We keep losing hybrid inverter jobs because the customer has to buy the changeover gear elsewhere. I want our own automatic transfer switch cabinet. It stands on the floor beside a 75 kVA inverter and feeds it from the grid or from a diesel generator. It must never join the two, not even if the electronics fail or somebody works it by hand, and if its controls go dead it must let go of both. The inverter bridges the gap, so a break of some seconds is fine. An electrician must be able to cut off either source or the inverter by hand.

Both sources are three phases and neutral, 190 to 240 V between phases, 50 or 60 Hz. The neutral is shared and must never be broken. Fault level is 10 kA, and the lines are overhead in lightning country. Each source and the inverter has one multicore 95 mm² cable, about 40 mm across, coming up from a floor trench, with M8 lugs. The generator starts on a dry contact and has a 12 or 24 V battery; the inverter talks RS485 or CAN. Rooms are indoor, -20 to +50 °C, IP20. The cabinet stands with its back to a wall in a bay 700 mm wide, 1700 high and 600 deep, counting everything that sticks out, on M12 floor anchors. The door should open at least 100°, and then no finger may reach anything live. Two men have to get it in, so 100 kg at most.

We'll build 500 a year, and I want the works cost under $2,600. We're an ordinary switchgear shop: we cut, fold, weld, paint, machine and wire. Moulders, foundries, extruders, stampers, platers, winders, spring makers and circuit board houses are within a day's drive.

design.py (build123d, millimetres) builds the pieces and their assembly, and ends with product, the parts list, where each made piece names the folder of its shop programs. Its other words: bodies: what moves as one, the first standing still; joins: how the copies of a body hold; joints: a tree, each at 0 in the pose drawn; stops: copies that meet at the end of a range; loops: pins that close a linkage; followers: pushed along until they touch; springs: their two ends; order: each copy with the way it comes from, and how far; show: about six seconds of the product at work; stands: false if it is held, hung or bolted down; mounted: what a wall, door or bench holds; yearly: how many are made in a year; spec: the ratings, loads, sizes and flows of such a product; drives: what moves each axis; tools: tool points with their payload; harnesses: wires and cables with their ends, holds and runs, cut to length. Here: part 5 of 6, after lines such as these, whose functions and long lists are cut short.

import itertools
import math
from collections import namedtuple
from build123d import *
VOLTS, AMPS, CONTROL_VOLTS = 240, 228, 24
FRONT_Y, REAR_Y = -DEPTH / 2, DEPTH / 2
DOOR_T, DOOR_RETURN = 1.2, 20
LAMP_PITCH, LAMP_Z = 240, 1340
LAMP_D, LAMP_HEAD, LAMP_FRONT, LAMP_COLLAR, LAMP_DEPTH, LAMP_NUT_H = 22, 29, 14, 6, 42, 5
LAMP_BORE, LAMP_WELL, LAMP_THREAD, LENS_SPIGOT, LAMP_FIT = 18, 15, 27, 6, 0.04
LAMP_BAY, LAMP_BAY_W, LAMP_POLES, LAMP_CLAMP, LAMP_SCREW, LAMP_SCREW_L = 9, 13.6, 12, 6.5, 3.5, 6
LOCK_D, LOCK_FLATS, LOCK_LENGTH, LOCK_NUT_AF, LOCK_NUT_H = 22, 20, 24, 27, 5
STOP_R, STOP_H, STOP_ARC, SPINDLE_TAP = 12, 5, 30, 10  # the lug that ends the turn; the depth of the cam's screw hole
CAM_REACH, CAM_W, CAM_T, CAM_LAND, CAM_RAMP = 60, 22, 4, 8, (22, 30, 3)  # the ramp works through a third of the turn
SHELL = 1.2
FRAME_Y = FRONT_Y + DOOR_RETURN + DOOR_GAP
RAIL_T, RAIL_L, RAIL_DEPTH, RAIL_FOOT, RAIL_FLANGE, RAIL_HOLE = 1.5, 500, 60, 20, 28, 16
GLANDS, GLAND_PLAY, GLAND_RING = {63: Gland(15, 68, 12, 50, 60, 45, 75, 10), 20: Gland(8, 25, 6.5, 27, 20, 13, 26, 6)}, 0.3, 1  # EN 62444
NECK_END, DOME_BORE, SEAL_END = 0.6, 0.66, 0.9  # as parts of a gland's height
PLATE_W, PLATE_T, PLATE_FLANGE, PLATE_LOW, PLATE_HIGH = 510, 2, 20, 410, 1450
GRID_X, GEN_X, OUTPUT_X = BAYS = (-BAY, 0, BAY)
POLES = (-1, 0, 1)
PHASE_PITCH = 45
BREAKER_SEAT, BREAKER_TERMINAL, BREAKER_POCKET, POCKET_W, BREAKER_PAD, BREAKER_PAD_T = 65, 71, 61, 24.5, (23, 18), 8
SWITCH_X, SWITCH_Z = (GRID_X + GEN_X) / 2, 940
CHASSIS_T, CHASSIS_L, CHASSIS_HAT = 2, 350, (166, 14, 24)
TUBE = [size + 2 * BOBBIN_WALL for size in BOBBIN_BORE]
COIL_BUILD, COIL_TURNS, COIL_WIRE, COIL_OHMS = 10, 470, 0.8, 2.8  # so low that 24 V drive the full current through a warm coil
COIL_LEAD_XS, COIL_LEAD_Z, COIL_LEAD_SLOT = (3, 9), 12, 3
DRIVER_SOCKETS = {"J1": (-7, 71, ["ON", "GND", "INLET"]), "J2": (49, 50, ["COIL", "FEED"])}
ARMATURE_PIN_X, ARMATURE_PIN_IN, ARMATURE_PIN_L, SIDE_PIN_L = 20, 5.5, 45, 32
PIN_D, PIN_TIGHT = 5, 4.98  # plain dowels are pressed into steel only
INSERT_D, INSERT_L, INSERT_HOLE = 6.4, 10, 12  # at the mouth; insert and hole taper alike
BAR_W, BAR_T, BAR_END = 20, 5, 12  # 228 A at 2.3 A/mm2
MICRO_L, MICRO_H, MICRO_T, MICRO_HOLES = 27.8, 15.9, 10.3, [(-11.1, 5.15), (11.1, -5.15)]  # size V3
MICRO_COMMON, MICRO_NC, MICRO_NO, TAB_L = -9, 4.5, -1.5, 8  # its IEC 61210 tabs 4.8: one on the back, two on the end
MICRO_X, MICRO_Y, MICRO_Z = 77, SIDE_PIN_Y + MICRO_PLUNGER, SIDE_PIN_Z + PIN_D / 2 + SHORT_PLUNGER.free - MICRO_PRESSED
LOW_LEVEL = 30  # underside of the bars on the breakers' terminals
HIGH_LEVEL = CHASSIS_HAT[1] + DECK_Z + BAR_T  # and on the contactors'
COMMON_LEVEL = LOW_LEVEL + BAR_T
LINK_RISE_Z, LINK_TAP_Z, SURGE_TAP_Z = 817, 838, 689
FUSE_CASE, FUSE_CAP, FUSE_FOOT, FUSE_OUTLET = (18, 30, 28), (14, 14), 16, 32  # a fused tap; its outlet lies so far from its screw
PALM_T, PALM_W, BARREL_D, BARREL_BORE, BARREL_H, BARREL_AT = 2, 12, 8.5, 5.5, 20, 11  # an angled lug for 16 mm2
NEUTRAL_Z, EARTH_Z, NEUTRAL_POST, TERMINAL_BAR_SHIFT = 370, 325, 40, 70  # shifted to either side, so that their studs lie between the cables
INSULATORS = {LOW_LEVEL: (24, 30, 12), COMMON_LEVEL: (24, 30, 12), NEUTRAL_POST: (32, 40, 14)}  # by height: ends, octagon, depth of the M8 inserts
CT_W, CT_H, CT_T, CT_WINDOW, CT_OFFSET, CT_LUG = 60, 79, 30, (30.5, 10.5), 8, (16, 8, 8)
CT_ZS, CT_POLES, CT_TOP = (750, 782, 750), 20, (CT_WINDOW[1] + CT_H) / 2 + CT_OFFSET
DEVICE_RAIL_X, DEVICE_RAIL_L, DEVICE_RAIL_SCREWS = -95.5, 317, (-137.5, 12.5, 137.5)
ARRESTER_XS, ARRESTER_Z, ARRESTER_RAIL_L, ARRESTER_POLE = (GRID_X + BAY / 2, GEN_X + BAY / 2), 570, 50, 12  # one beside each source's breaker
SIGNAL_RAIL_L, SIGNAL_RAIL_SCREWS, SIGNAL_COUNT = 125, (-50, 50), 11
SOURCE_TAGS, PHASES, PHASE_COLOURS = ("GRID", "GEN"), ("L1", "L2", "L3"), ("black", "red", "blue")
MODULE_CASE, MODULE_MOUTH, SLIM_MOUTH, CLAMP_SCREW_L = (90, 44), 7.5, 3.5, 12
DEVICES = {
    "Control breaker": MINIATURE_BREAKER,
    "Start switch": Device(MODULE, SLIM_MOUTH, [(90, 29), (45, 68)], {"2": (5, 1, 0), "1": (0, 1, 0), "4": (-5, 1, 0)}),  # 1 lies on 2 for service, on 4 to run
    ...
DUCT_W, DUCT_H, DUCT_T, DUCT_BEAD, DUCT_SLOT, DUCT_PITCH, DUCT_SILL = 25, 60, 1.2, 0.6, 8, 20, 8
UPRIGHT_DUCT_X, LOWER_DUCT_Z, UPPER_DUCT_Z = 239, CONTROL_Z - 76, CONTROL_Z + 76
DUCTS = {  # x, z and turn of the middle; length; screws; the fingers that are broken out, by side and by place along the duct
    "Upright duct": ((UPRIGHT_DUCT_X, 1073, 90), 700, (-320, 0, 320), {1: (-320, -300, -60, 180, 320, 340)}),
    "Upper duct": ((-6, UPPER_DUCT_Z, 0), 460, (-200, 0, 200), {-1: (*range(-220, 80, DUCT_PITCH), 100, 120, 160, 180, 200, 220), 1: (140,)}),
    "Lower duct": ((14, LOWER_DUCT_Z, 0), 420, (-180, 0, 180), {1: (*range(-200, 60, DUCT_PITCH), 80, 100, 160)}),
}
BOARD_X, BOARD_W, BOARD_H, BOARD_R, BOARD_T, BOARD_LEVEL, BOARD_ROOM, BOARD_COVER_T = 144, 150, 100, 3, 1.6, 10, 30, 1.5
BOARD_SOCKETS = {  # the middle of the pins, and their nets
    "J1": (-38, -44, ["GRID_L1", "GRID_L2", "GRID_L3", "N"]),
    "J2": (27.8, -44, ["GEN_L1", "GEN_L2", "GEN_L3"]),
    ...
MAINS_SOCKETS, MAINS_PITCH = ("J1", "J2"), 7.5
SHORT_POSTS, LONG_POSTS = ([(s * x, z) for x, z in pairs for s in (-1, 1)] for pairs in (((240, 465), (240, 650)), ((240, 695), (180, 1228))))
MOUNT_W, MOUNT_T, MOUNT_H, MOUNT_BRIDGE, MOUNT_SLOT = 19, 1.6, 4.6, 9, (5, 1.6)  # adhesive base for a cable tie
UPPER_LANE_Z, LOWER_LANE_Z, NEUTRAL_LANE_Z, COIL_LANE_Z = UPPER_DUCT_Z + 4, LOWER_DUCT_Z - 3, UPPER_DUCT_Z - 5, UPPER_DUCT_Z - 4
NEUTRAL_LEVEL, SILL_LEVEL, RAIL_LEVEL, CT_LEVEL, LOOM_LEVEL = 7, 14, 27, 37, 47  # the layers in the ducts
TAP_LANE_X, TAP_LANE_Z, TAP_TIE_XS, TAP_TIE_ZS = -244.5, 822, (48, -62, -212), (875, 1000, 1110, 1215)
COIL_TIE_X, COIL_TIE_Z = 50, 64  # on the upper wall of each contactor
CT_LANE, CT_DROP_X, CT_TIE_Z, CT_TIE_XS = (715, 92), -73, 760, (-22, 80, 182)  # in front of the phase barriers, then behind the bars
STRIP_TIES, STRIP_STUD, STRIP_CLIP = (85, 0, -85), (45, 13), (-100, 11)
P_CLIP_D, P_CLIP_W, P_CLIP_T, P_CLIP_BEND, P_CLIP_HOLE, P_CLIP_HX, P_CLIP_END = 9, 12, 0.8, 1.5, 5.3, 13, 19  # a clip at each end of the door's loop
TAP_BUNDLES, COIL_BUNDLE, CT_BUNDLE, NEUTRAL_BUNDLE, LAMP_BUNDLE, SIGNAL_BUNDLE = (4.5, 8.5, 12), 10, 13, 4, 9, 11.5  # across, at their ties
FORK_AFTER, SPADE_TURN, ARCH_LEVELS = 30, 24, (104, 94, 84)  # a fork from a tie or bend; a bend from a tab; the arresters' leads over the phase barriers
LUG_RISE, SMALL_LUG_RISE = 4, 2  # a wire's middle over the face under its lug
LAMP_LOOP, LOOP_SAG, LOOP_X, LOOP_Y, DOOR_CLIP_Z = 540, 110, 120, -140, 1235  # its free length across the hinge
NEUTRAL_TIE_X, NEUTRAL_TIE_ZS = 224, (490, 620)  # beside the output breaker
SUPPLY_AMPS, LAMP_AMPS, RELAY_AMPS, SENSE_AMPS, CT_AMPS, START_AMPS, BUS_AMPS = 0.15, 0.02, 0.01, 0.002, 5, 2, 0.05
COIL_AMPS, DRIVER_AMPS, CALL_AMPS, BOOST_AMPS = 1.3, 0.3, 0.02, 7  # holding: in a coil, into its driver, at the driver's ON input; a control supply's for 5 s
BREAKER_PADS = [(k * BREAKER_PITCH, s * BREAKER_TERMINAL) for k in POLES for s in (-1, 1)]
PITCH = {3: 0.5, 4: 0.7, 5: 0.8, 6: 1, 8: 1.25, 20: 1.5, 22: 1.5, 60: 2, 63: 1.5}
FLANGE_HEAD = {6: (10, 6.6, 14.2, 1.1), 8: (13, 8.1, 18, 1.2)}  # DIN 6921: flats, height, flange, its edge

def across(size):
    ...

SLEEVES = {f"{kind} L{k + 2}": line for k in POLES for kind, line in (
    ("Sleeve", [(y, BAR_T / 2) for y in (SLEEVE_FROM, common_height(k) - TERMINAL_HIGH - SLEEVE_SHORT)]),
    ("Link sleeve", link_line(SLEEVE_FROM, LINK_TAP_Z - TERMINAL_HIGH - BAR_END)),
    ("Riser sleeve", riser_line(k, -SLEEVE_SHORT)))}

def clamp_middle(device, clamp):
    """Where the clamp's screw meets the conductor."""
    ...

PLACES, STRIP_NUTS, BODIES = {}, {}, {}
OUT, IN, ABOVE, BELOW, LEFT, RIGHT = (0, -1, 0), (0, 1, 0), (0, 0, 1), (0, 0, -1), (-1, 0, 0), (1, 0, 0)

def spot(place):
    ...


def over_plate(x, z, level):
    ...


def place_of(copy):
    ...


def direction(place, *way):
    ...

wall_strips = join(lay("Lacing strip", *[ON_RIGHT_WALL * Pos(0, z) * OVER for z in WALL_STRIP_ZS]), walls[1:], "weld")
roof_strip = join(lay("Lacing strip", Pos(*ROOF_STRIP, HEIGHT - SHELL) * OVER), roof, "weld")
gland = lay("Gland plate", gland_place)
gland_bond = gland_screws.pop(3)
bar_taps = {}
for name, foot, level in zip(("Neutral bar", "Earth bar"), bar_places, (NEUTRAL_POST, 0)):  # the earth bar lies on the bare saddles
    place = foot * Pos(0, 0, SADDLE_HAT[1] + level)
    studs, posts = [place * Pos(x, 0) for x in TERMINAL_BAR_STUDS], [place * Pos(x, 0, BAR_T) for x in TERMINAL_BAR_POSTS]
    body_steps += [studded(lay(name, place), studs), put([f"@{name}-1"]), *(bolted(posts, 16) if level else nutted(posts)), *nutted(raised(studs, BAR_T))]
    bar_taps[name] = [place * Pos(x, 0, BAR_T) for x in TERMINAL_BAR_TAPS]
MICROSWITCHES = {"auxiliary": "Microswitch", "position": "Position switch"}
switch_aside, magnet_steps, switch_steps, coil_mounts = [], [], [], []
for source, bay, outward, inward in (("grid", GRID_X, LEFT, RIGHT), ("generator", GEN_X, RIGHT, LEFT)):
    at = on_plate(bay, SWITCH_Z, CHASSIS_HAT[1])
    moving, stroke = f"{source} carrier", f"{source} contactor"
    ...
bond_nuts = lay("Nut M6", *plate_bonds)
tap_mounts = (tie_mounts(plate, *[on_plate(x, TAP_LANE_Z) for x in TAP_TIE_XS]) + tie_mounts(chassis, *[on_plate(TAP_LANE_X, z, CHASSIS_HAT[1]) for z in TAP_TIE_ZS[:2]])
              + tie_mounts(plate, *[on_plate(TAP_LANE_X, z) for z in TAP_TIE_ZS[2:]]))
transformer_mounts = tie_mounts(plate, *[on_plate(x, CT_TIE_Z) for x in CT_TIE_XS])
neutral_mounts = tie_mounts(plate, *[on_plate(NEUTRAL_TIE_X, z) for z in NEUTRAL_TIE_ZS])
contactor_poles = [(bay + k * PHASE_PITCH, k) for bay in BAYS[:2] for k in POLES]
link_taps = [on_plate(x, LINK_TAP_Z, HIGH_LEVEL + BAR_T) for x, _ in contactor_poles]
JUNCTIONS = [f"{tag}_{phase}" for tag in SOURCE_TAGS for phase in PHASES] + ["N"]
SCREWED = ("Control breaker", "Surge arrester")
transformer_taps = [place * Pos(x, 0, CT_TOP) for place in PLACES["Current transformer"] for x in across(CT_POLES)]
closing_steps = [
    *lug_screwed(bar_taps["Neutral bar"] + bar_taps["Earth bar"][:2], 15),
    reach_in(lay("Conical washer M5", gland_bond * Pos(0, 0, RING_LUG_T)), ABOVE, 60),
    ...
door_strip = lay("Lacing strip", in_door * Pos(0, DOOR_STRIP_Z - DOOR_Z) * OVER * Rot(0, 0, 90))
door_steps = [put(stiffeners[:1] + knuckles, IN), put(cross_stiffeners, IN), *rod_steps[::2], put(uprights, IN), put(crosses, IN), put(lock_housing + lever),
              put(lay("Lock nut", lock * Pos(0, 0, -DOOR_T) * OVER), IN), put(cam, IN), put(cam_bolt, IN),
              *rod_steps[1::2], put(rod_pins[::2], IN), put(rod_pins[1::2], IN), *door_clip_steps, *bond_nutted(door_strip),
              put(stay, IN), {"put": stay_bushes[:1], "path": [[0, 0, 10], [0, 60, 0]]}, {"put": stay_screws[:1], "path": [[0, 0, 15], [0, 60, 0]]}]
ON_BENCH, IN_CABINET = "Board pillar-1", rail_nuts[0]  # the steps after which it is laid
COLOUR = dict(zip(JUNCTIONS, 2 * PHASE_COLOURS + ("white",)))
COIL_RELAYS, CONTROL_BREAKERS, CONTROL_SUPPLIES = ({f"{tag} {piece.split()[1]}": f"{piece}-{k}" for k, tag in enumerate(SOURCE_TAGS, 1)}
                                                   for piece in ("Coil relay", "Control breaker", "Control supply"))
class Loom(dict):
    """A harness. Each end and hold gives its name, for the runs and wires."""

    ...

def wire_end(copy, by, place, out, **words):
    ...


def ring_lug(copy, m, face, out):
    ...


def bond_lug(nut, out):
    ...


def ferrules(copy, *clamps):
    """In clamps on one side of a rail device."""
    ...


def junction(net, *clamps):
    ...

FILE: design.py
def board_pin(ref, net, after=0):
    return f"{ref}.{BOARD_SOCKETS[ref][2].index(net) + 1 + after}"


def single_lead(name, after, net, kind, start, end, *points, amps=0, **words):
    lead = Loom(name, after)
    lead.run(lead.end("start", start), *points, lead.end("end", end), **words)
    lead.wire(net, "start", "end", kind, amps)
    return lead


def wire_source_taps():
    """From the fuses on the links, sleeved: down between the links, and up the left edge to the control breakers."""
    loom, last, z = Loom("Source taps", ON_BENCH), None, LINK_TAP_Z - FUSE_OUTLET
    inlets = [loom.end(name, ferrules(copy, "1", "3", "5")) for name, copy in CONTROL_BREAKERS.items()]
    for k, net in reversed(list(enumerate(JUNCTIONS[:-1]))):
        source, pole = divmod(k, len(PHASES))
        outlet = loom.end(net, wire_end(f"Fused tap-{k + 1}", "ferrule", link_taps[k] * Pos(0, -FUSE_OUTLET, PALM_T / 2), IN))
        x = contactor_poles[k][0] + PHASE_PITCH / 2
        down = [over_plate(loom.at(outlet)[0], z, HIGH_LEVEL - BAR_W), over_plate(x, z, 2 * LOW_LEVEL), over_plate(x, z, LOW_LEVEL)]
        if last:
            between_bays = [loom.tie(tap_mounts[1], LEFT, TAP_BUNDLES[1])] if pole == len(PHASES) - 1 else []
            last = loom.run(last, *between_bays, loom.fork(over_plate(x - 10, TAP_LANE_Z, MOUNT_H + TAP_BUNDLES[1] / 2), LEFT), cover="sleeve")
            loom.run(last, *down[::-1], outlet, cover="sleeve")
        else:
            last = loom.run(outlet, *down[:2], over_plate(x, TAP_LANE_Z, MOUNT_H + TAP_BUNDLES[0] / 2), loom.tie(tap_mounts[0], LEFT, TAP_BUNDLES[0]), cover="sleeve")
        loom.wire(net + "_TAP", outlet, f"{inlets[source]}.{2 * pole + 1}", f"2.5 mm2 600 V {COLOUR[net]}", SUPPLY_AMPS + LAMP_AMPS)
    ties = [loom.tie(mount, ABOVE if k else LEFT, TAP_BUNDLES[2]) for k, mount in enumerate(tap_mounts[2:])]
    over_bracket = [over_plate(TAP_LANE_X - 2, SWITCH_Z - MICRO_Y + y, 29) for y in (-10, 30)]
    last = loom.run(last, ties[0], over_plate(TAP_LANE_X, TAP_LANE_Z, 20), ties[1], *over_bracket, *ties[2:],
                    loom.fork([*loom.at(ties[-1])[:2], LOWER_DUCT_Z - DUCT_W / 2], ABOVE), cover="sleeve")
    loom.run(last, inlets[0])
    loom.run(last, *[over_plate(loom.at(inlet)[0], LOWER_DUCT_Z, level) for inlet, level in zip(inlets, (SILL_LEVEL, RAIL_LEVEL))], inlets[1])
    return loom


def wire_control_feeds():
    """In the upper duct: control breakers to junction terminals."""
    loom = Loom("Control feeds", ON_BENCH)
    outlets = [loom.end(name, ferrules(copy, "2", "4", "6")) for name, copy in CONTROL_BREAKERS.items()]
    terminals = [loom.end(net, junction(net, "1")) for net in JUNCTIONS[:-1]]
    loom.along_duct("Upper duct", UPPER_LANE_Z, RAIL_LEVEL, outlets[0], outlets[1:], terminals[:3], terminals[3:])
    for k, net in enumerate(terminals):
        source, pole = divmod(k, len(PHASES))
        loom.wire(net, f"{outlets[source]}.{2 * pole + 2}", net, f"1 mm2 {COLOUR[net]}", SUPPLY_AMPS + LAMP_AMPS)
    return loom


def wire_control_branches():
    """In the lower duct: junction terminals to the board's voltage inputs and each source's control supply."""
    loom = Loom("Control branches", ON_BENCH)
    terminals = [loom.end(net, junction(net, *{"L3": "34", "N": "456"}.get(net[-2:], "4"))) for net in JUNCTIONS]
    supplies = [loom.end(name, ferrules(copy, "N", "L")) for name, copy in CONTROL_SUPPLIES.items()]
    loom.along_duct("Lower duct", LOWER_LANE_Z, RAIL_LEVEL, loom.socket("J2"), [loom.socket("J1")], supplies[1:], supplies[:1], terminals[3:], terminals[:3])
    for ref in MAINS_SOCKETS:
        for net in BOARD_SOCKETS[ref][2]:
            loom.wire(net, net + ".4", board_pin(ref, net), f"1 mm2 {COLOUR[net]}", SENSE_AMPS)
    for tag, supply, neutral_clamp in zip(SOURCE_TAGS, supplies, "56"):
        for net, clamp, pin in ((tag + "_L3", "3", "L"), ("N", neutral_clamp, "N")):
            loom.wire(net, f"{net}.{clamp}", f"{supply}.{pin}", f"1 mm2 {COLOUR[net]}", SUPPLY_AMPS)
    return loom


def wire_low_voltage():
    """Both control supplies to the board, and the board to the coil relays."""
    loom = Loom("24 V", ON_BENCH)
    relays = [loom.end(name, ferrules(copy, "A1", "A2")) for name, copy in COIL_RELAYS.items()]
    supplies = [loom.end(name, ferrules(copy, "V-", "V+")) for name, copy in CONTROL_SUPPLIES.items()]
    loom.along_duct("Upper duct", UPPER_LANE_Z, RAIL_LEVEL, loom.socket("J3"), relays, supplies[1:], supplies[:1])
    for tag, relay, supply in zip(SOURCE_TAGS, relays, supplies):
        loom.wire(tag + "_24V", supply + ".V+", board_pin("J3", tag + "_24V"), "0.75 mm2 orange", SUPPLY_AMPS)
        loom.wire("GND", supply + ".V-", board_pin("J3", tag + "_24V", 1), "0.75 mm2 grey", SUPPLY_AMPS)
        loom.wire(tag + "_CLOSE", board_pin("J3", tag + "_CLOSE"), relay + ".A2", "0.75 mm2 violet", RELAY_AMPS)
        loom.wire("VIN", board_pin("J3", tag + "_CLOSE", 1), relay + ".A1", "0.75 mm2 orange", RELAY_AMPS)
    return loom


def wire_start_switch():
    """Set to service, it opens the close-to-start output and bridges the open-to-start one, so that neither kind of generator is called."""
    loom, clamps = Loom("Start switch", ON_BENCH), DEVICES["Start switch"].clamps
    ends = loom.socket("J9"), loom.end("switch", ferrules("Start switch-1", *clamps))
    loom.run(ends[0], *[over_plate(loom.at(end)[0], UPPER_LANE_Z, SILL_LEVEL) for end in ends], ends[1], duct="Upper duct")
    for clamp, net, colour in zip(clamps, BOARD_SOCKETS["J9"][2], ("violet", "grey", "orange")):
        loom.wire(net, board_pin("J9", net), f"switch.{clamp}", f"0.75 mm2 {colour}", START_AMPS)
    return loom


def wire_coil_leads(k):
    """The coil's own leads, plugged into its driver before the housing covers both."""
    coil, driver = f"Coil-{k + 1}", f"Coil driver-{k + 1}"
    loom = Loom(f"{SOURCE_TAGS[k]} coil leads", f"Return spring-{2 * k + 1}")
    roots = [place_of(coil) * Pos(x, TUBE[1] / 2 + COIL_BUILD, COIL_LEAD_Z) for x in COIL_LEAD_XS]
    leads = wire_end(coil, "lead", Pos((roots[0].position + roots[1].position) / 2), ABOVE, pins=dict(zip("12", map(spot, roots))))
    loom.run(loom.end("coil", leads), loom.end("plug", {"board": driver, "ref": "J2"}))
    for pin, net in zip("12", DRIVER_SOCKETS["J2"][2]):
        loom.wire(net, f"coil.{pin}", f"plug.{pin}", "AWG20 PTFE 600 V yellow", COIL_AMPS)
    return loom

def wire_coils():
    """Each coil driver is fed by its source's control supply, and called through its relay and the other contactor's auxiliary switch; each position switch reports to the board."""
    loom, z, level = Loom("Coils", ON_BENCH), SWITCH_Z + DRIVER_SOCKETS["J1"][1], CHASSIS_HAT[1] + COIL_TIE_Z
    relays = [loom.end(name, ferrules(copy, "11", "14")) for name, copy in COIL_RELAYS.items()]
    supplies = [loom.end(name, ferrules(copy, "V-2", "V+2", "V+3")) for name, copy in CONTROL_SUPPLIES.items()]
    drivers = [loom.end(f"{tag} driver", {"board": f"Coil driver-{k}", "ref": "J1"}) for k, tag in enumerate(SOURCE_TAGS, 1)]
    switches, fork_z = {tag: [] for tag in SOURCE_TAGS}, z - FORK_AFTER
    for (k, tag), (role, piece) in itertools.product(enumerate(SOURCE_TAGS, 1), MICROSWITCHES.items()):
        switch = f"{piece} body-{k}"
        middle = place_of(switch) * Pos(0, 0, MICRO_T / 2)
        tabs = (("common", Pos(MICRO_COMMON, -MICRO_H / 2 - TAB_L), (0, -1, 0)), ("contact", Pos(MICRO_L / 2 + TAB_L, MICRO_NO), (1, 0, 0)))
        switches[tag].append([loom.end(f"{tag} {role} {tab}", wire_end(switch, "spade 4.8", middle * tip, direction(middle, *out), row=RIGHT)) for tab, tip, out in tabs])
    for tag, other, relay, supply, driver in zip(SOURCE_TAGS, SOURCE_TAGS[::-1], relays, supplies, drivers):
        (interlock, _), (_, position) = switches[other], switches[tag]
        pins = {net: f"{driver}.{pin}" for pin, net in enumerate(DRIVER_SOCKETS["J1"][2], 1)}
        loom.wire(f"{tag}_24V>INLET", supply + ".V+2", pins["INLET"], "1 mm2 600 V orange", DRIVER_AMPS)
        loom.wire("GND", supply + ".V-2", pins["GND"], "1 mm2 600 V grey", DRIVER_AMPS)
        loom.wire(f"{tag}_24V", supply + ".V+3", relay + ".11", "0.75 mm2 600 V orange", CALL_AMPS)
        loom.wire(f"{tag}_CALL", relay + ".14", interlock[0], "0.75 mm2 600 V brown", CALL_AMPS)
        loom.wire(f"{tag}_ON>ON", interlock[1], pins["ON"], "0.75 mm2 600 V brown", CALL_AMPS)
        loom.wire("VIN", board_pin("J8", tag + "_HOME", 1), position[0], "0.75 mm2 600 V orange", RELAY_AMPS)
        loom.wire(tag + "_HOME", position[1], board_pin("J8", tag + "_HOME"), "0.75 mm2 600 V violet", RELAY_AMPS)

    def turn_after(end):
        return list(Vector(loom.at(end)) + Vector(loom["ends"][end]["out"]) * SPADE_TURN)

    # from the grid's switches along the upper walls of both contactors
    last = loom.fork(over_plate(loom.at(switches["GRID"][0][0])[0], z, level))
    for common, contact in switches["GRID"]:
        x, y, _ = bend = turn_after(common)
        fork = loom.run(common, bend, [x, y, fork_z - SPADE_TURN], loom.fork([*loom.at(contact)[:2], fork_z], ABOVE))
        for stop in (contact, last):
            loom.run(fork, stop)
    for driver, bay, mounts in zip(drivers, BAYS, (coil_mounts[:2], coil_mounts[2:])):
        fork = loom.run(last, loom.tie(mounts[0], RIGHT, COIL_BUNDLE), loom.fork(over_plate(bay + DRIVER_SOCKETS["J1"][0], z, level + 4)))
        loom.run(fork, driver)
        last = loom.run(fork, loom.tie(mounts[1], RIGHT, COIL_BUNDLE))

    # the generator's switches, whose tabs point down
    beside = loom.at(switches["GEN"][0][0])[0] + SPADE_TURN
    last = loom.run(last, loom.fork(over_plate(beside, z, level)))
    for ends in switches["GEN"]:
        fork = loom.run(last, loom.fork([beside, loom.at(ends[1])[1], fork_z], BELOW))
        for end in ends:
            loom.run(fork, [beside, *turn_after(end)[1:]], turn_after(end), end)

    # over the sleeved droppers and through the ducts
    last = loom.run(last, over_plate(UPRIGHT_DUCT_X - DUCT_W, z, LOOM_LEVEL), over_plate(UPRIGHT_DUCT_X, z, LOOM_LEVEL),
                    loom.fork(over_plate(UPRIGHT_DUCT_X, z + FORK_AFTER, LOOM_LEVEL), ABOVE), cover="spiral")
    last = loom.run(last, loom.fork(over_plate(UPRIGHT_DUCT_X, LOWER_LANE_Z - FORK_AFTER, LOOM_LEVEL), ABOVE), duct="Upright duct")
    upper = loom.run(last, over_plate(UPRIGHT_DUCT_X, COIL_LANE_Z, LOOM_LEVEL), loom.fork(over_plate(loom.at("J8")[0], COIL_LANE_Z, LOOM_LEVEL), LEFT), duct="Upright duct")
    loom.run(upper, loom.socket("J8"))
    loom.along_duct("Upper duct", COIL_LANE_Z, LOOM_LEVEL, upper, supplies[1:], supplies[:1])
    last = loom.run(last, over_plate(UPRIGHT_DUCT_X, LOWER_LANE_Z, LOOM_LEVEL),
                    loom.fork(over_plate(loom.at(relays[1])[0], LOWER_LANE_Z, LOOM_LEVEL), LEFT), duct="Lower duct")
    for relay in relays:
        loom.run(last, relay)
    return loom


def wire_transformers():
    """From ring lugs to the shorting terminals, so that no secondary comes open."""
    loom, level, terminals = Loom("Current transformers", ON_BENCH), MOUNT_H + CT_BUNDLE / 2, []
    for k, colour in enumerate(PHASE_COLOURS, 1):
        copy, screws = f"Current transformer-{k}", dict(zip(("S1", "S2"), map(spot, transformer_taps[2 * k - 2:])))
        loom.end(f"CT{k}", wire_end(copy, "ring M4", place_of(copy) * Pos(0, 0, CT_TOP), BELOW, pins=screws))
        terminals.append(loom.end(f"XT{k}", ferrules(f"Shorting terminal-{k}", *screws)))
        for pin, shade in zip(screws, (colour, "grey")):
            loom.wire(f"CT{k}_{pin}", f"CT{k}.{pin}", f"XT{k}.{pin}", f"2.5 mm2 {shade}", CT_AMPS)
    last, bends = "CT1", [over_plate(loom.at("CT1")[0], CT_LANE[0], LOW_LEVEL + CT_TOP + LUG_RISE)]
    for end in ("CT2", "CT3"):
        last, bends = loom.run(last, *bends, loom.fork(over_plate(loom.at(end)[0] - CT_BUNDLE, *CT_LANE))), []
        loom.run(last, end)
    last = loom.run(last, over_plate(CT_DROP_X, *CT_LANE), over_plate(CT_DROP_X, CT_TIE_Z, level), *[loom.tie(mount, RIGHT, CT_BUNDLE) for mount in transformer_mounts],
                    over_plate(UPRIGHT_DUCT_X - DUCT_W, CT_TIE_Z, level + 3), over_plate(UPRIGHT_DUCT_X, CT_TIE_Z, RAIL_LEVEL + 3),
                    loom.fork(over_plate(UPRIGHT_DUCT_X, CT_TIE_Z + 2 * FORK_AFTER, RAIL_LEVEL), ABOVE), cover="spiral")
    last = loom.run(last, over_plate(UPRIGHT_DUCT_X, LOWER_LANE_Z, RAIL_LEVEL), over_plate(UPRIGHT_DUCT_X - 1.5 * FORK_AFTER, LOWER_LANE_Z, CT_LEVEL),
                    loom.fork(over_plate(loom.at(terminals[1])[0], LOWER_LANE_Z, CT_LEVEL), LEFT), duct="Upright duct")
    for terminal in terminals:
        loom.run(last, terminal)
    return loom


def wire_current_inputs():
    """In the upper duct: the shorting terminals to the board's shunts."""
    loom, terminals = Loom("Current inputs", ON_BENCH), []
    for k, colour in enumerate(PHASE_COLOURS, 1):
        terminals.append(loom.end(f"XT{k}", ferrules(f"Shorting terminal-{k}", "M1", "M2")))
        for pole, shade in enumerate((colour, "grey"), 1):
            loom.wire(f"CT{k}_S{pole}", f"XT{k}.M{pole}", board_pin("J4", f"CT{k}_S{pole}"), f"2.5 mm2 {shade}", CT_AMPS)
    loom.along_duct("Upper duct", UPPER_LANE_Z, CT_LEVEL, loom.socket("J4"), terminals)
    return loom


def wire_arrester(k):
    """From a source's links in arches over the phase barriers, and straight down to the neutral bar and the plate: under 0.5 m from any phase to either."""
    tag, arrester, tap, leads = SOURCE_TAGS[k], f"Surge arrester-{k + 1}", bar_taps["Neutral bar"][k], []
    for pole, (phase, colour, level) in enumerate(zip(PHASES, PHASE_COLOURS, ARCH_LEVELS), len(PHASES) * k + 1):
        lug, inlet = f"Angled lug-{pole}", ferrules(arrester, phase)
        start = wire_end(f"Link {phase}-{k + 1}", "ring M5", place_of(lug) * Pos(0, BARREL_AT, BARREL_H), OUT, drawn=lug)
        (x, _, z), (inlet_x, inlet_y, _) = start["at"], inlet["at"]
        leads.append(single_lead(f"{tag} arrester {phase}", ON_BENCH, f"{tag}_{phase}_LINK", f"16 mm2 {colour}", start, inlet,
                                 over_plate(x, z, level), over_plate(inlet_x, z, level), [inlet_x, inlet_y, z]))
    return [*leads, single_lead(f"{tag} arrester earth", ON_BENCH, "PE", "16 mm2 green-yellow", ferrules(arrester, "PE"), bond_lug(bond_nuts[k], ABOVE)),
            single_lead(f"{tag} arrester neutral", IN_CABINET, "N", "16 mm2 white", ferrules(arrester, "N"), ring_lug("Neutral bar-1", 5, tap, ABOVE))]


def wire_neutral():
    """From its bar past the output breaker and through the ducts, to the junction terminal."""
    loom, tap = Loom("Neutral", IN_CABINET), bar_taps["Neutral bar"][-1]
    loom.wire("N", loom.end("lug", ring_lug("Neutral bar-1", 5, tap, ABOVE)), loom.end("terminal", junction("N", "2")), "2.5 mm2 white", SUPPLY_AMPS)
    bends = [over_plate(loom.at("lug")[0], PLATE_LOW - BAR_W, SMALL_LUG_RISE), over_plate(NEUTRAL_TIE_X, PLATE_LOW + BAR_END, NEUTRAL_LEVEL)]
    last = loom.run("lug", *bends, *[loom.tie(mount, ABOVE, NEUTRAL_BUNDLE) for mount in neutral_mounts])
    loom.run(last, over_plate(NEUTRAL_TIE_X, LONG_POSTS[1][1], NEUTRAL_LEVEL), over_plate(UPRIGHT_DUCT_X, CT_TIE_Z - FORK_AFTER, NEUTRAL_LEVEL),
             *[over_plate(x, NEUTRAL_LANE_Z, SILL_LEVEL) for x in (UPRIGHT_DUCT_X, loom.at("terminal")[0] + 2 * FORK_AFTER)],
             [*loom.at("terminal")[:2], NEUTRAL_LANE_Z], "terminal", duct="Upright duct")
    return loom


def wire_earth():
    """The mounting plate and the gland plate to the earth bar."""
    plate_tap, gland_tap, _ = bar_taps["Earth bar"]
    return [
        single_lead("Plate bond", IN_CABINET, "PE", "16 mm2 green-yellow", bond_lug(bond_nuts[-1], BELOW), ring_lug("Earth bar-1", 5, plate_tap, ABOVE)),
        single_lead("Gland plate bond", IN_CABINET, "PE", "6 mm2 green-yellow", ring_lug("Earth bar-1", 5, gland_tap, BELOW), ring_lug(gland[0], 5, gland_bond, LEFT),
                    spot(gland_bond * Pos(gland_tap.position.X, 0, LUG_RISE))),
    ]


def wire_door():
    """The lamps' wires leave the upper duct and run under the roof; the door's earth bond joins them in a hanging loop, clear of the frame."""
    loom = Loom("Door", IN_CABINET)
    roof_ties, door_ties = loom.laced(roof_strip[0], LAMP_BUNDLE, STRIP_TIES[:2]), loom.laced(door_strip[0], LAMP_BUNDLE)
    hanger, landing = loom.clip("Clip liner-1", OUT), loom.clip("Clip liner-2", ABOVE)
    (x, _, top), (_, y, z), (landing_x, _, _) = map(loom.at, (roof_ties[0], door_ties[0], landing))
    wrap = loom.fork(over_plate(x - FORK_AFTER, UPPER_LANE_Z, LOOM_LEVEL))
    terminals = [[loom.end(net, junction(net, "2")) for net in (f"{tag}_L1", f"{tag}_L2")] for tag in SOURCE_TAGS]
    loom.along_duct("Upper duct", UPPER_LANE_Z, LOOM_LEVEL, wrap, *terminals[::-1])
    bonds = [loom.end(name, bond_lug(STRIP_NUTS[strip[0]][0], out)) for name, strip, out in (("body earth", roof_strip, OUT), ("door earth", door_strip, RIGHT))]
    loom.wire("PE", *bonds, "6 mm2 flex green-yellow")
    joining, parting = loom.fork(list(Vector(loom.at(hanger)) + Vector(IN) * FORK_AFTER), OUT), loom.fork([LAMP_PITCH / 2 + FORK_AFTER, y, z], LEFT)
    for fork, bond in zip((joining, parting), bonds):
        loom.run(fork, bond)
    forks, low = [loom.fork([lamp_x, y, z], LEFT) for lamp_x in across(LAMP_PITCH)], DOOR_CLIP_Z - LOOP_SAG
    last = loom.run(wrap, *[over_plate(x, height, LOOM_LEVEL) for height in (UPPER_LANE_Z, top)], *roof_ties, joining, hanger, cover="spiral")
    loom.run(last, [x, LOOP_Y, top - LOOP_SAG], [LOOP_X, LOOP_Y, low + FORK_AFTER], [landing_x, y + FORK_AFTER, low], landing, cover="spiral", loop=LAMP_LOOP)
    loom.run(landing, [landing_x, y, z], parting, forks[1], *door_ties, forks[0], cover="spiral")
    for k, (fork, nets) in enumerate(zip(forks, terminals), 1):
        screws = f"Lamp terminals-{k}"
        for net, side in zip(nets, (-1, 1)):
            mouth = place_of(screws) * Pos(side * (LAMP_POLES + LAMP_CLAMP) / 2, 0, LAMP_BAY - LAMP_DEPTH - 2)
            end = loom.end(f"{net} lamp", wire_end(screws, "ferrule", mouth, (side, 0, 0)))
            loom.run(fork, *[spot(mouth * Pos(side * 16, height)) for height in (-FORK_AFTER, 0)], end)
            loom.wire(net, net, end, f"0.75 mm2 flex {COLOUR[net]}", LAMP_AMPS)
    return loom


def wire_signals():
    """From the board's plugs down the right wall, sleeved and apart from the mains; each bus is a screened pair."""
    loom = Loom("Signals", IN_CABINET)
    ties = [tie for strip in wall_strips for tie in loom.laced(strip, SIGNAL_BUNDLE)]
    terminals = [loom.end(f"X{k + 1}", ferrules(f"Signal terminal-{k + 1}", "1")) for k in range(SIGNAL_COUNT)]
    (plug_x, _, plug_z), (x, y, z) = loom.at("J6"), loom.at(ties[0])
    last = loom.fork(over_plate(plug_x, plug_z - 5, DUCT_H + FORK_AFTER), OUT)
    for ref in ("J5", "J6"):
        loom.run(last, loom.socket(ref))
    last = loom.run(last, [plug_x + 10, y, plug_z - 12], [x, y, z + 2 * FORK_AFTER], *ties, loom.fork([x, y, loom.at(ties[-1])[2] - FORK_AFTER], BELOW), cover="sleeve")
    for net, end, colour in zip(BOARD_SOCKETS["J5"][2], terminals[3:-3], ("red", "black", "orange", "violet", "grey")):
        loom.wire(net, board_pin("J5", net), loom.run(last, end), f"0.75 mm2 {colour}", SUPPLY_AMPS if "BATTERY" in net else START_AMPS)
    for bus, first, ends in (("RS485", 0, terminals[:3]), ("CAN", 3, terminals[-3:])):
        loom.run(last, loom.end(bus, {"by": "strip", "at": [*loom.at(ends[1])[:2], loom.at(ends[1])[2] + FORK_AFTER], "along": BELOW}))
        cores = list(enumerate(zip(BOARD_SOCKETS["J6"][2][first:], ("white", "brown", "black"), ends), 1))
        loom["cables"].append({"kind": "2x0.25 screened twisted pair cable with drain wire", "d": 4.7, "from": "J6", "to": bus,
                               "cores": [[net, str(first + k), str(k), colour, BUS_AMPS] for k, (net, colour, _) in cores]})
        for k, (net, colour, end) in cores:
            loom.wire(net, f"{bus}.{k}", loom.run(bus, end), f"0.25 mm2 {colour}", BUS_AMPS)
    return loom


HARNESSES = [
    *map(wire_coil_leads, range(len(SOURCE_TAGS))), wire_source_taps(), wire_control_feeds(), wire_control_branches(), wire_low_voltage(),
    wire_start_switch(), wire_transformers(), wire_current_inputs(), wire_coils(), *wire_arrester(0), *wire_arrester(1), *wire_earth(), wire_neutral(), wire_door(), wire_signals(),
]

# ================================================================ Pieces

LIGHT, DARK, ZINC, TINNED = "#dededd paint", "#707070 paint", "zinc steel", "tinned copper"
STEEL, GALVANISED, COPPER = "steel DC01", "galvanised steel DX51D", "copper ETP"


def made(material, finish, *names, **more):
    return {name: {"folder": name.lower().replace(" ", "_"), "material": material, "finish": finish, **more} for name in names}


def unit(name, material, finish, grams, *threads):
    return {"bought": name, "material": material, "finish": finish, "grams": grams, **({"threads": threads} if threads else {})}


def thread(m, start, end, male=False, at=(0, 0)):
    return {"male": male, "d": m, "pitch": PITCH[m], "from": [*at, start], "to": [*at, end]}


def clamp_threads(device):
    middles = [spot(clamp_middle(device, clamp)) for clamp in DEVICES[device].clamps] if device in SCREWED else []
    return [thread(5, z + 2 * MODULE_MOUTH, z + MODULE_MOUTH / 2, at=(x, y)) for x, y, z in middles]


def gland_pieces(m, least, weights):
    size = GLANDS[m]
    name, neck = f"nylon cable gland M{m} x 1.5 with locknut, EN 62444, grips {least} to {size.cable}", (size.neck, size.collar + GLAND_RING, NECK_END * size.height)
    nylon = "pa6", "light grey plastic"
    parts = {"body": (*nylon, thread(m, 0, -size.thread, True), thread(*neck, True)), "seal": ("rubber", "black rubber"),
             "dome": (*nylon, thread(*neck)), "locknut": (*nylon, thread(m, 0, size.nut_h))}
    return {f"Gland {part} M{m}": unit(name, material, finish, grams, *threads) for (part, (material, finish, *threads)), grams in zip(parts.items(), weights)}


BREAKER = f"moulded-case circuit breaker with toggle and barrier slots, 3 poles, 250 A, 36 kA, electronic trip, rated for at least {AMPS} A at 65 C"
LOCK = "quarter-turn L-handle lock, keyed, 8 mm square"
LAMP, MICROSWITCH = "signal lamp 22 mm, LED, 230 V AC, yellow, screw terminals under a finger-proof cap", "auxiliary microswitch, size V3, changeover, gold contacts, 0.1 A 30 V"
POSITION_SWITCH = "long-stroke plunger switch, size V3, wiping contacts, changeover at 1.5 of 7 mm, 1 A 30 V"
CONTROL_BREAKER, START_SWITCH = "circuit breaker 3-pole C6 400 V, 10 kA", "rail control switch, 1 pole, snap-action changeover, 16 A"
SHORTING_TERMINAL = "two-pole current transformer terminal for 35 mm rail, 4 mm2, 20 A, whose lever shorts the secondary"
COIL_RELAY = "slim rail relay with latching hand toggle, coil 24 V DC, changeover 6 A"
ARRESTER = "plug-in surge arrester, type 2, three phases and neutral, 40 kA, 48 wide, for supplies to 315 A without back-up protection"
P_CLIP = f"P-clip {P_CLIP_D} mm, band {P_CLIP_W} wide, rubber-lined steel, M5"
LOCKING = "locking coat to DIN 267-27"  # on pivots, flange bolts and the screws that the contactors shake
STANDARDS = {"Pan screw": "ISO7045", "Cap screw": "ISO4762", "Set screw": "ISO4026", "Nut": "ISO4032", "Washer": "ISO7089", "Clinch nut": "CLINCH", "Standoff": "STANDOFF"}
PIECES = {
    **made(STEEL, DARK, "Plinth channel", "Plinth angle", "Plinth cover"),
    **made(STEEL, LIGHT, "Side wall", "Roof", "Floor", "Back wall", "Plate rail", "Bar saddle", "Terminal bracket", "Stay bracket", "Lacing strip"),
    **made(STEEL, LIGHT, "Door", "Door stiffener", "Cross stiffener", "Stay lug", "Rod guide"),
    **made("mild steel S235", LIGHT, "Hinge leaf", "Hinge knuckle", "Rod keeper"),
    **made("mild steel S235", ZINC, "Latch rod", "Rocker", "Core strap", "Bridge anchor", "Bridge yoke"),
    **made("cold-heading steel C10C", ZINC, "Hinge pin"),
    **made(STEEL, ZINC, "Latch cam", "Door stay", "Nut plate"),
    **made(STEEL, ZINC, "Arc plate", set=True),
    **made(GALVANISED, ZINC, "Mounting plate", "Switch chassis", "Microswitch bracket"),
    **made("aluminium 5052-H32", "#ececea paint", "Rating plate"),
    **made("aluminium 5052-H32", "aluminium", "Gland plate"),
    **made("foam", "black rubber", "Upright gasket", "Cross gasket"),  # closed-cell EPDM sponge
    **made("PC V0", "clear", "Bar guard", "Terminal guard", "Board cover", "Microswitch shield"),
    **made("aluminium 6061-T6", "aluminium", "Short post", "Long post", "Rocker bracket"),
    **made("silicone HTV", "#a8322a rubber", "Phase barrier"),
    **made("mica sheet", "#b9b2a2 plastic", "Chute cheek"),
    **made("GPO-3 laminate", "#a8322a plastic", "Dropper cleat", "Cleat cap"),
    **made("BMC", "dark grey plastic", "Contactor housing"),
    **made("BMC", "light grey plastic", "Arc cover"),
    **made("BMC", "#c0281e plastic", "Carrier"),
    **made("PBT-GF30 V0", "#d8c9a3 plastic", "Bobbin"),
    **made("electrical steel M400-50A", "steel", "Magnet core", "Armature"),
    **made("copper winding", "copper", "Coil"),
    **made("insulation winding", "#e6dcc0 plastic", "Coil wrap", flexible=True),  # aramid paper
    **made("rubber NBR", "black rubber", "Core cushion", "Armature buffer"),
    **made("spring steel", "steel", "Return spring", "Contact spring"),
    **made("brass C360", "brass", "Rocker bush", "Stay bush", folder="rocker_bush"),
    **made("brass C360", "brass", "Rod bush", "Bridge bush"),
    **made("silver contact AgSnO2", "silver", "Contact tip"),
    **made(COPPER, "silver", "Fixed contact", "Contact bridge"),
    **made(COPPER, TINNED, "Middle pad", "Outer pad", "Common bar", *[f"{bar} L{k + 2}" for bar in ("Link", "Riser", "Dropper") for k in POLES]),
    **made(COPPER, TINNED, "Neutral bar", "Earth bar", folder="terminal_bar"),
    **made("FR4", "green", "Control board", "Coil driver"),
    "Breaker case": unit(BREAKER, "BMC", "light grey plastic", 1275),
    "Breaker terminals": unit(BREAKER, "silver-plated copper", "silver", 77, *[thread(8, LOW_LEVEL, LOW_LEVEL - BREAKER_PAD_T, at=p) for p in BREAKER_PADS]),
    "Breaker toggle": unit(BREAKER, "PA6-GF30 V0", "black plastic", 15),
    "Lock housing": unit(LOCK, "zinc", "satin chrome", 90, thread(LOCK_D, -DOOR_T, -LOCK_LENGTH, True)),  # without its barrel and key
    "Lock lever": unit(LOCK, "zinc", "satin chrome", 190, thread(6, FRONT_Y - FRAME_Y - SHELL - CAM_T + 0.3, FRONT_Y - FRAME_Y - SHELL + SPINDLE_TAP)),
    "Lock nut": unit("lock nut M22 x 1.5", "steel", ZINC, 10, thread(LOCK_D, 0, LOCK_NUT_H)),
    "Lamp body": unit(LAMP, "pa6", "#b4b4b0 plastic", 11.3, thread(LAMP_D, 0, -LAMP_THREAD, True)),
    "Lamp lens": unit(LAMP, "pc", "#f5ef14 plastic", 3.6),
    "Lamp nut": unit(LAMP, "pa6", "black plastic", 2, thread(LAMP_D, 0, LAMP_NUT_H)),
    "Lamp terminals": unit(LAMP, ZINC, ZINC, 2.4),
    "Lamp cap": unit(LAMP, "pa6", "black plastic", 1.7),
    "Microswitch body": unit(MICROSWITCH, "pbt", "black plastic", 6.1),
    "Microswitch plunger": unit(MICROSWITCH, "pbt", "red plastic", 0.1),
    "Position switch body": unit(POSITION_SWITCH, "pbt", "black plastic", 6.1),
    "Position switch plunger": unit(POSITION_SWITCH, "pbt", "white plastic", 0.15),
    "Current transformer": unit("current transformer 250/5, window 30.5 x 10.5, bar mounted", "PC V0 with iron and copper", "black plastic", 277,
                                *[thread(4, CT_WINDOW[1] + CT_LUG[2], CT_WINDOW[1], at=(0, y)) for y in across(CT_T + CT_LUG[1])],
                                *[thread(4, CT_TOP, CT_TOP - 7, at=(x, 0)) for x in across(CT_POLES)]),
    **{f"Insulator {h}": unit(f"busbar insulator {h} high M8", "BMC with brass inserts", "red plastic", grams,
                              thread(8, 0, INSULATORS[h][2]), thread(8, h, h - INSULATORS[h][2]))
       for h, grams in ((LOW_LEVEL, 36), (COMMON_LEVEL, 42), (NEUTRAL_POST, 79.2))},
    "Fused tap": unit("busbar voltage tap with fuse 6.3 x 32, 10 A 500 V, breaks 50 kA", "PA6 V0 with copper", "black plastic", 28),
    "Earthing jumper": unit("plug-in jumper for rail terminals, four pins, for every second pole", TINNED, TINNED, 5.5),
    "Angled lug": unit("tube cable lug 16 mm2, M5, angled 90 degrees", TINNED, TINNED, 8.5),
    **{name: unit(what, "PA6-GF30 V0", f"{colour} plastic", grams, *clamp_threads(name)) for name, what, colour, grams in (
        ("Control breaker", CONTROL_BREAKER, "light grey", 200),
        ("Control toggle", CONTROL_BREAKER, "black", 4),
        ("Start switch", START_SWITCH, "light grey", 65),
        ("Start toggle", START_SWITCH, "black", 1.3),
        ("Surge arrester", ARRESTER, "light grey", 140),
        ("Arrester cartridge", ARRESTER, "#c0281e", 36),
        ("Control supply", f"rail power supply {CONTROL_VOLTS} V 3.8 A 91 W, boost {BOOST_AMPS} A for 5 s, input 85 to 264 V", "dark grey", 296),
        ("Coil relay", COIL_RELAY, "#2f6fb5", 29),
        ("Relay toggle", COIL_RELAY, "orange", 0.1),
        ("Junction terminal", "four-conductor screw terminal for 35 mm rail, 2.5 mm2", "grey", 13),
        ("Neutral terminal", "six-conductor screw terminal for 35 mm rail, 2.5 mm2", "white", 19),
        ("Signal terminal", "feed-through screw terminal for 35 mm rail, 2.5 mm2", "grey", 7.3),
        ("Shorting terminal", SHORTING_TERMINAL, "grey", 42),
        ("Shorting lever", SHORTING_TERMINAL, "orange", 0.5),
        ("Earth terminal", "protective earth screw terminal for 35 mm rail, 4 mm2, with jumper shaft", "#8fb52a", 24),
        ("End stop", "end stop clip for 35 mm rail", "grey", 5))},
    **{name: unit(f"DIN rail 35 x 7.5, slotted, {length} long", "steel", ZINC, round(0.33 * length))
       for name, length in (("Device rail", DEVICE_RAIL_L), ("Signal rail", SIGNAL_RAIL_L), ("Arrester rail", ARRESTER_RAIL_L))},
    **{name + lid: unit(f"slotted wiring duct{lid} {DUCT_W} x {DUCT_H}, {length} long", "PVC", "grey plastic", round(per_mm * length))
       for name, (_, length, _, _) in DUCTS.items() for lid, per_mm in (("", 0.18), (" lid", 0.06))},
    "Tie mount": unit(f"self-adhesive cable tie mount {MOUNT_W} x {MOUNT_W}, four-way", "pa6", "white plastic", 0.8),
    **{name: unit(f"heat-shrink busbar sleeve 1 kV, {length:.0f} long", "LDPE", f"{PHASE_COLOURS[PHASES.index(name[-2:])]} plastic", round(0.03 * length))
       for name, line in SLEEVES.items() for length in [sum(map(math.dist, line, line[1:]))]},
    **gland_pieces(63, 34, (79, 22, 42, 21)),
    **gland_pieces(20, 7, (6.5, 2.1, 4.2, 2)),
    "Clip band": unit(P_CLIP, "steel", ZINC, 5.2),
    "Clip liner": unit(P_CLIP, "rubber", "black rubber", 1),
    **{f"Flange bolt M{m}x{n}": unit(f"hex flange bolt M{m} x {n}, class 8.8, zinc plated, DIN 6921, {LOCKING}", "steel, class 8.8", ZINC, grams, thread(m, -2, -n, True))
       for m, n, grams in ((6, 12, 7.5), (8, 12, 14.5), (8, 16, 15.9))},
    **{f"Locking screw M{m}x{n}": unit(f"pan head screw M{m} x {n}, cross recess, ISO 7045, {LOCKING}", "steel, class 4.8", ZINC, grams, thread(m, 0, -n, True))
       for m, n, grams in ((3, 6, 0.7), (3, 18, 1.3), (4, 10, 2), (4, 12, 2.2), (5, 12, 3.6), (5, 40, 7.9), (5, 65, 11.7))},
    **{name: unit(f"socket cap screw M4 x {n}, class 8.8, ISO 4762, {LOCKING}", "steel, class 8.8", ZINC, grams, thread(4, 0, -n, True))
       for name, n, grams in (("Stay screw", 10, 2), ("Rocker screw", 12, 2.2))},
    "Bond stud": {"bought": "STUD M6x20"},
    "Clinch stud M8x25": unit("self-clinching stud M8 x 25, heavy head, knurled", "steel, class 9.8", ZINC, 10, thread(8, BAR_T, 25, True)),
    **{f"Weld bolt M{m}x{n}": unit(f"projection weld bolt M{m} x {n}, DIN 34817", "mild steel", "steel", grams, thread(m, sheet, n, True))
       for m, n, sheet, grams in ((6, 20, SHELL, 6.2), (8, 12, RAIL_T, 9.8), (8, 20, RAIL_T, 12.3))},
    "Flange nut M8": unit("serrated flange nut M8, class 8, zinc plated, DIN 6923", "steel, class 8", ZINC, 7.9, thread(8, 0, FLANGE_HEAD[8][1])),
    **{f"Conical washer M{m}": unit(f"conical spring washer M{m}, DIN 6796", "spring steel", ZINC, grams) for m, grams in ((5, 0.7), (6, 1.4), (8, 3.1))},
    "Insert M5": unit("knurled press-in brass insert for thermosets, tapered, M5 x 10", "brass", "brass", 1.2, thread(5, 0, -INSERT_L)),
    "Nylon screw M4x16": unit("nylon set screw M4 x 16, flat point, hexagon socket", "pa6", "white plastic", 0.2, thread(4, 0, -16, True)),
    "Board pillar": unit("brass hexagon pillar M3 x 30, male and female", "brass", "brass", 6.7, thread(3, -0.75, -6, True), thread(3, BOARD_ROOM, BOARD_ROOM - 6)),
    "Armature pin": {"bought": f"ISO2338 {PIN_D}x{ARMATURE_PIN_L}"},
    "Carrier pin": unit(f"knurled press-in pin for plastics {PIN_D} x {SIDE_PIN_L}, helical knurl at one end", "steel", ZINC, 4.9),
    "Black screw M5x8": {"bought": "ISO7045 M5x8", "finish": "blackened steel"},
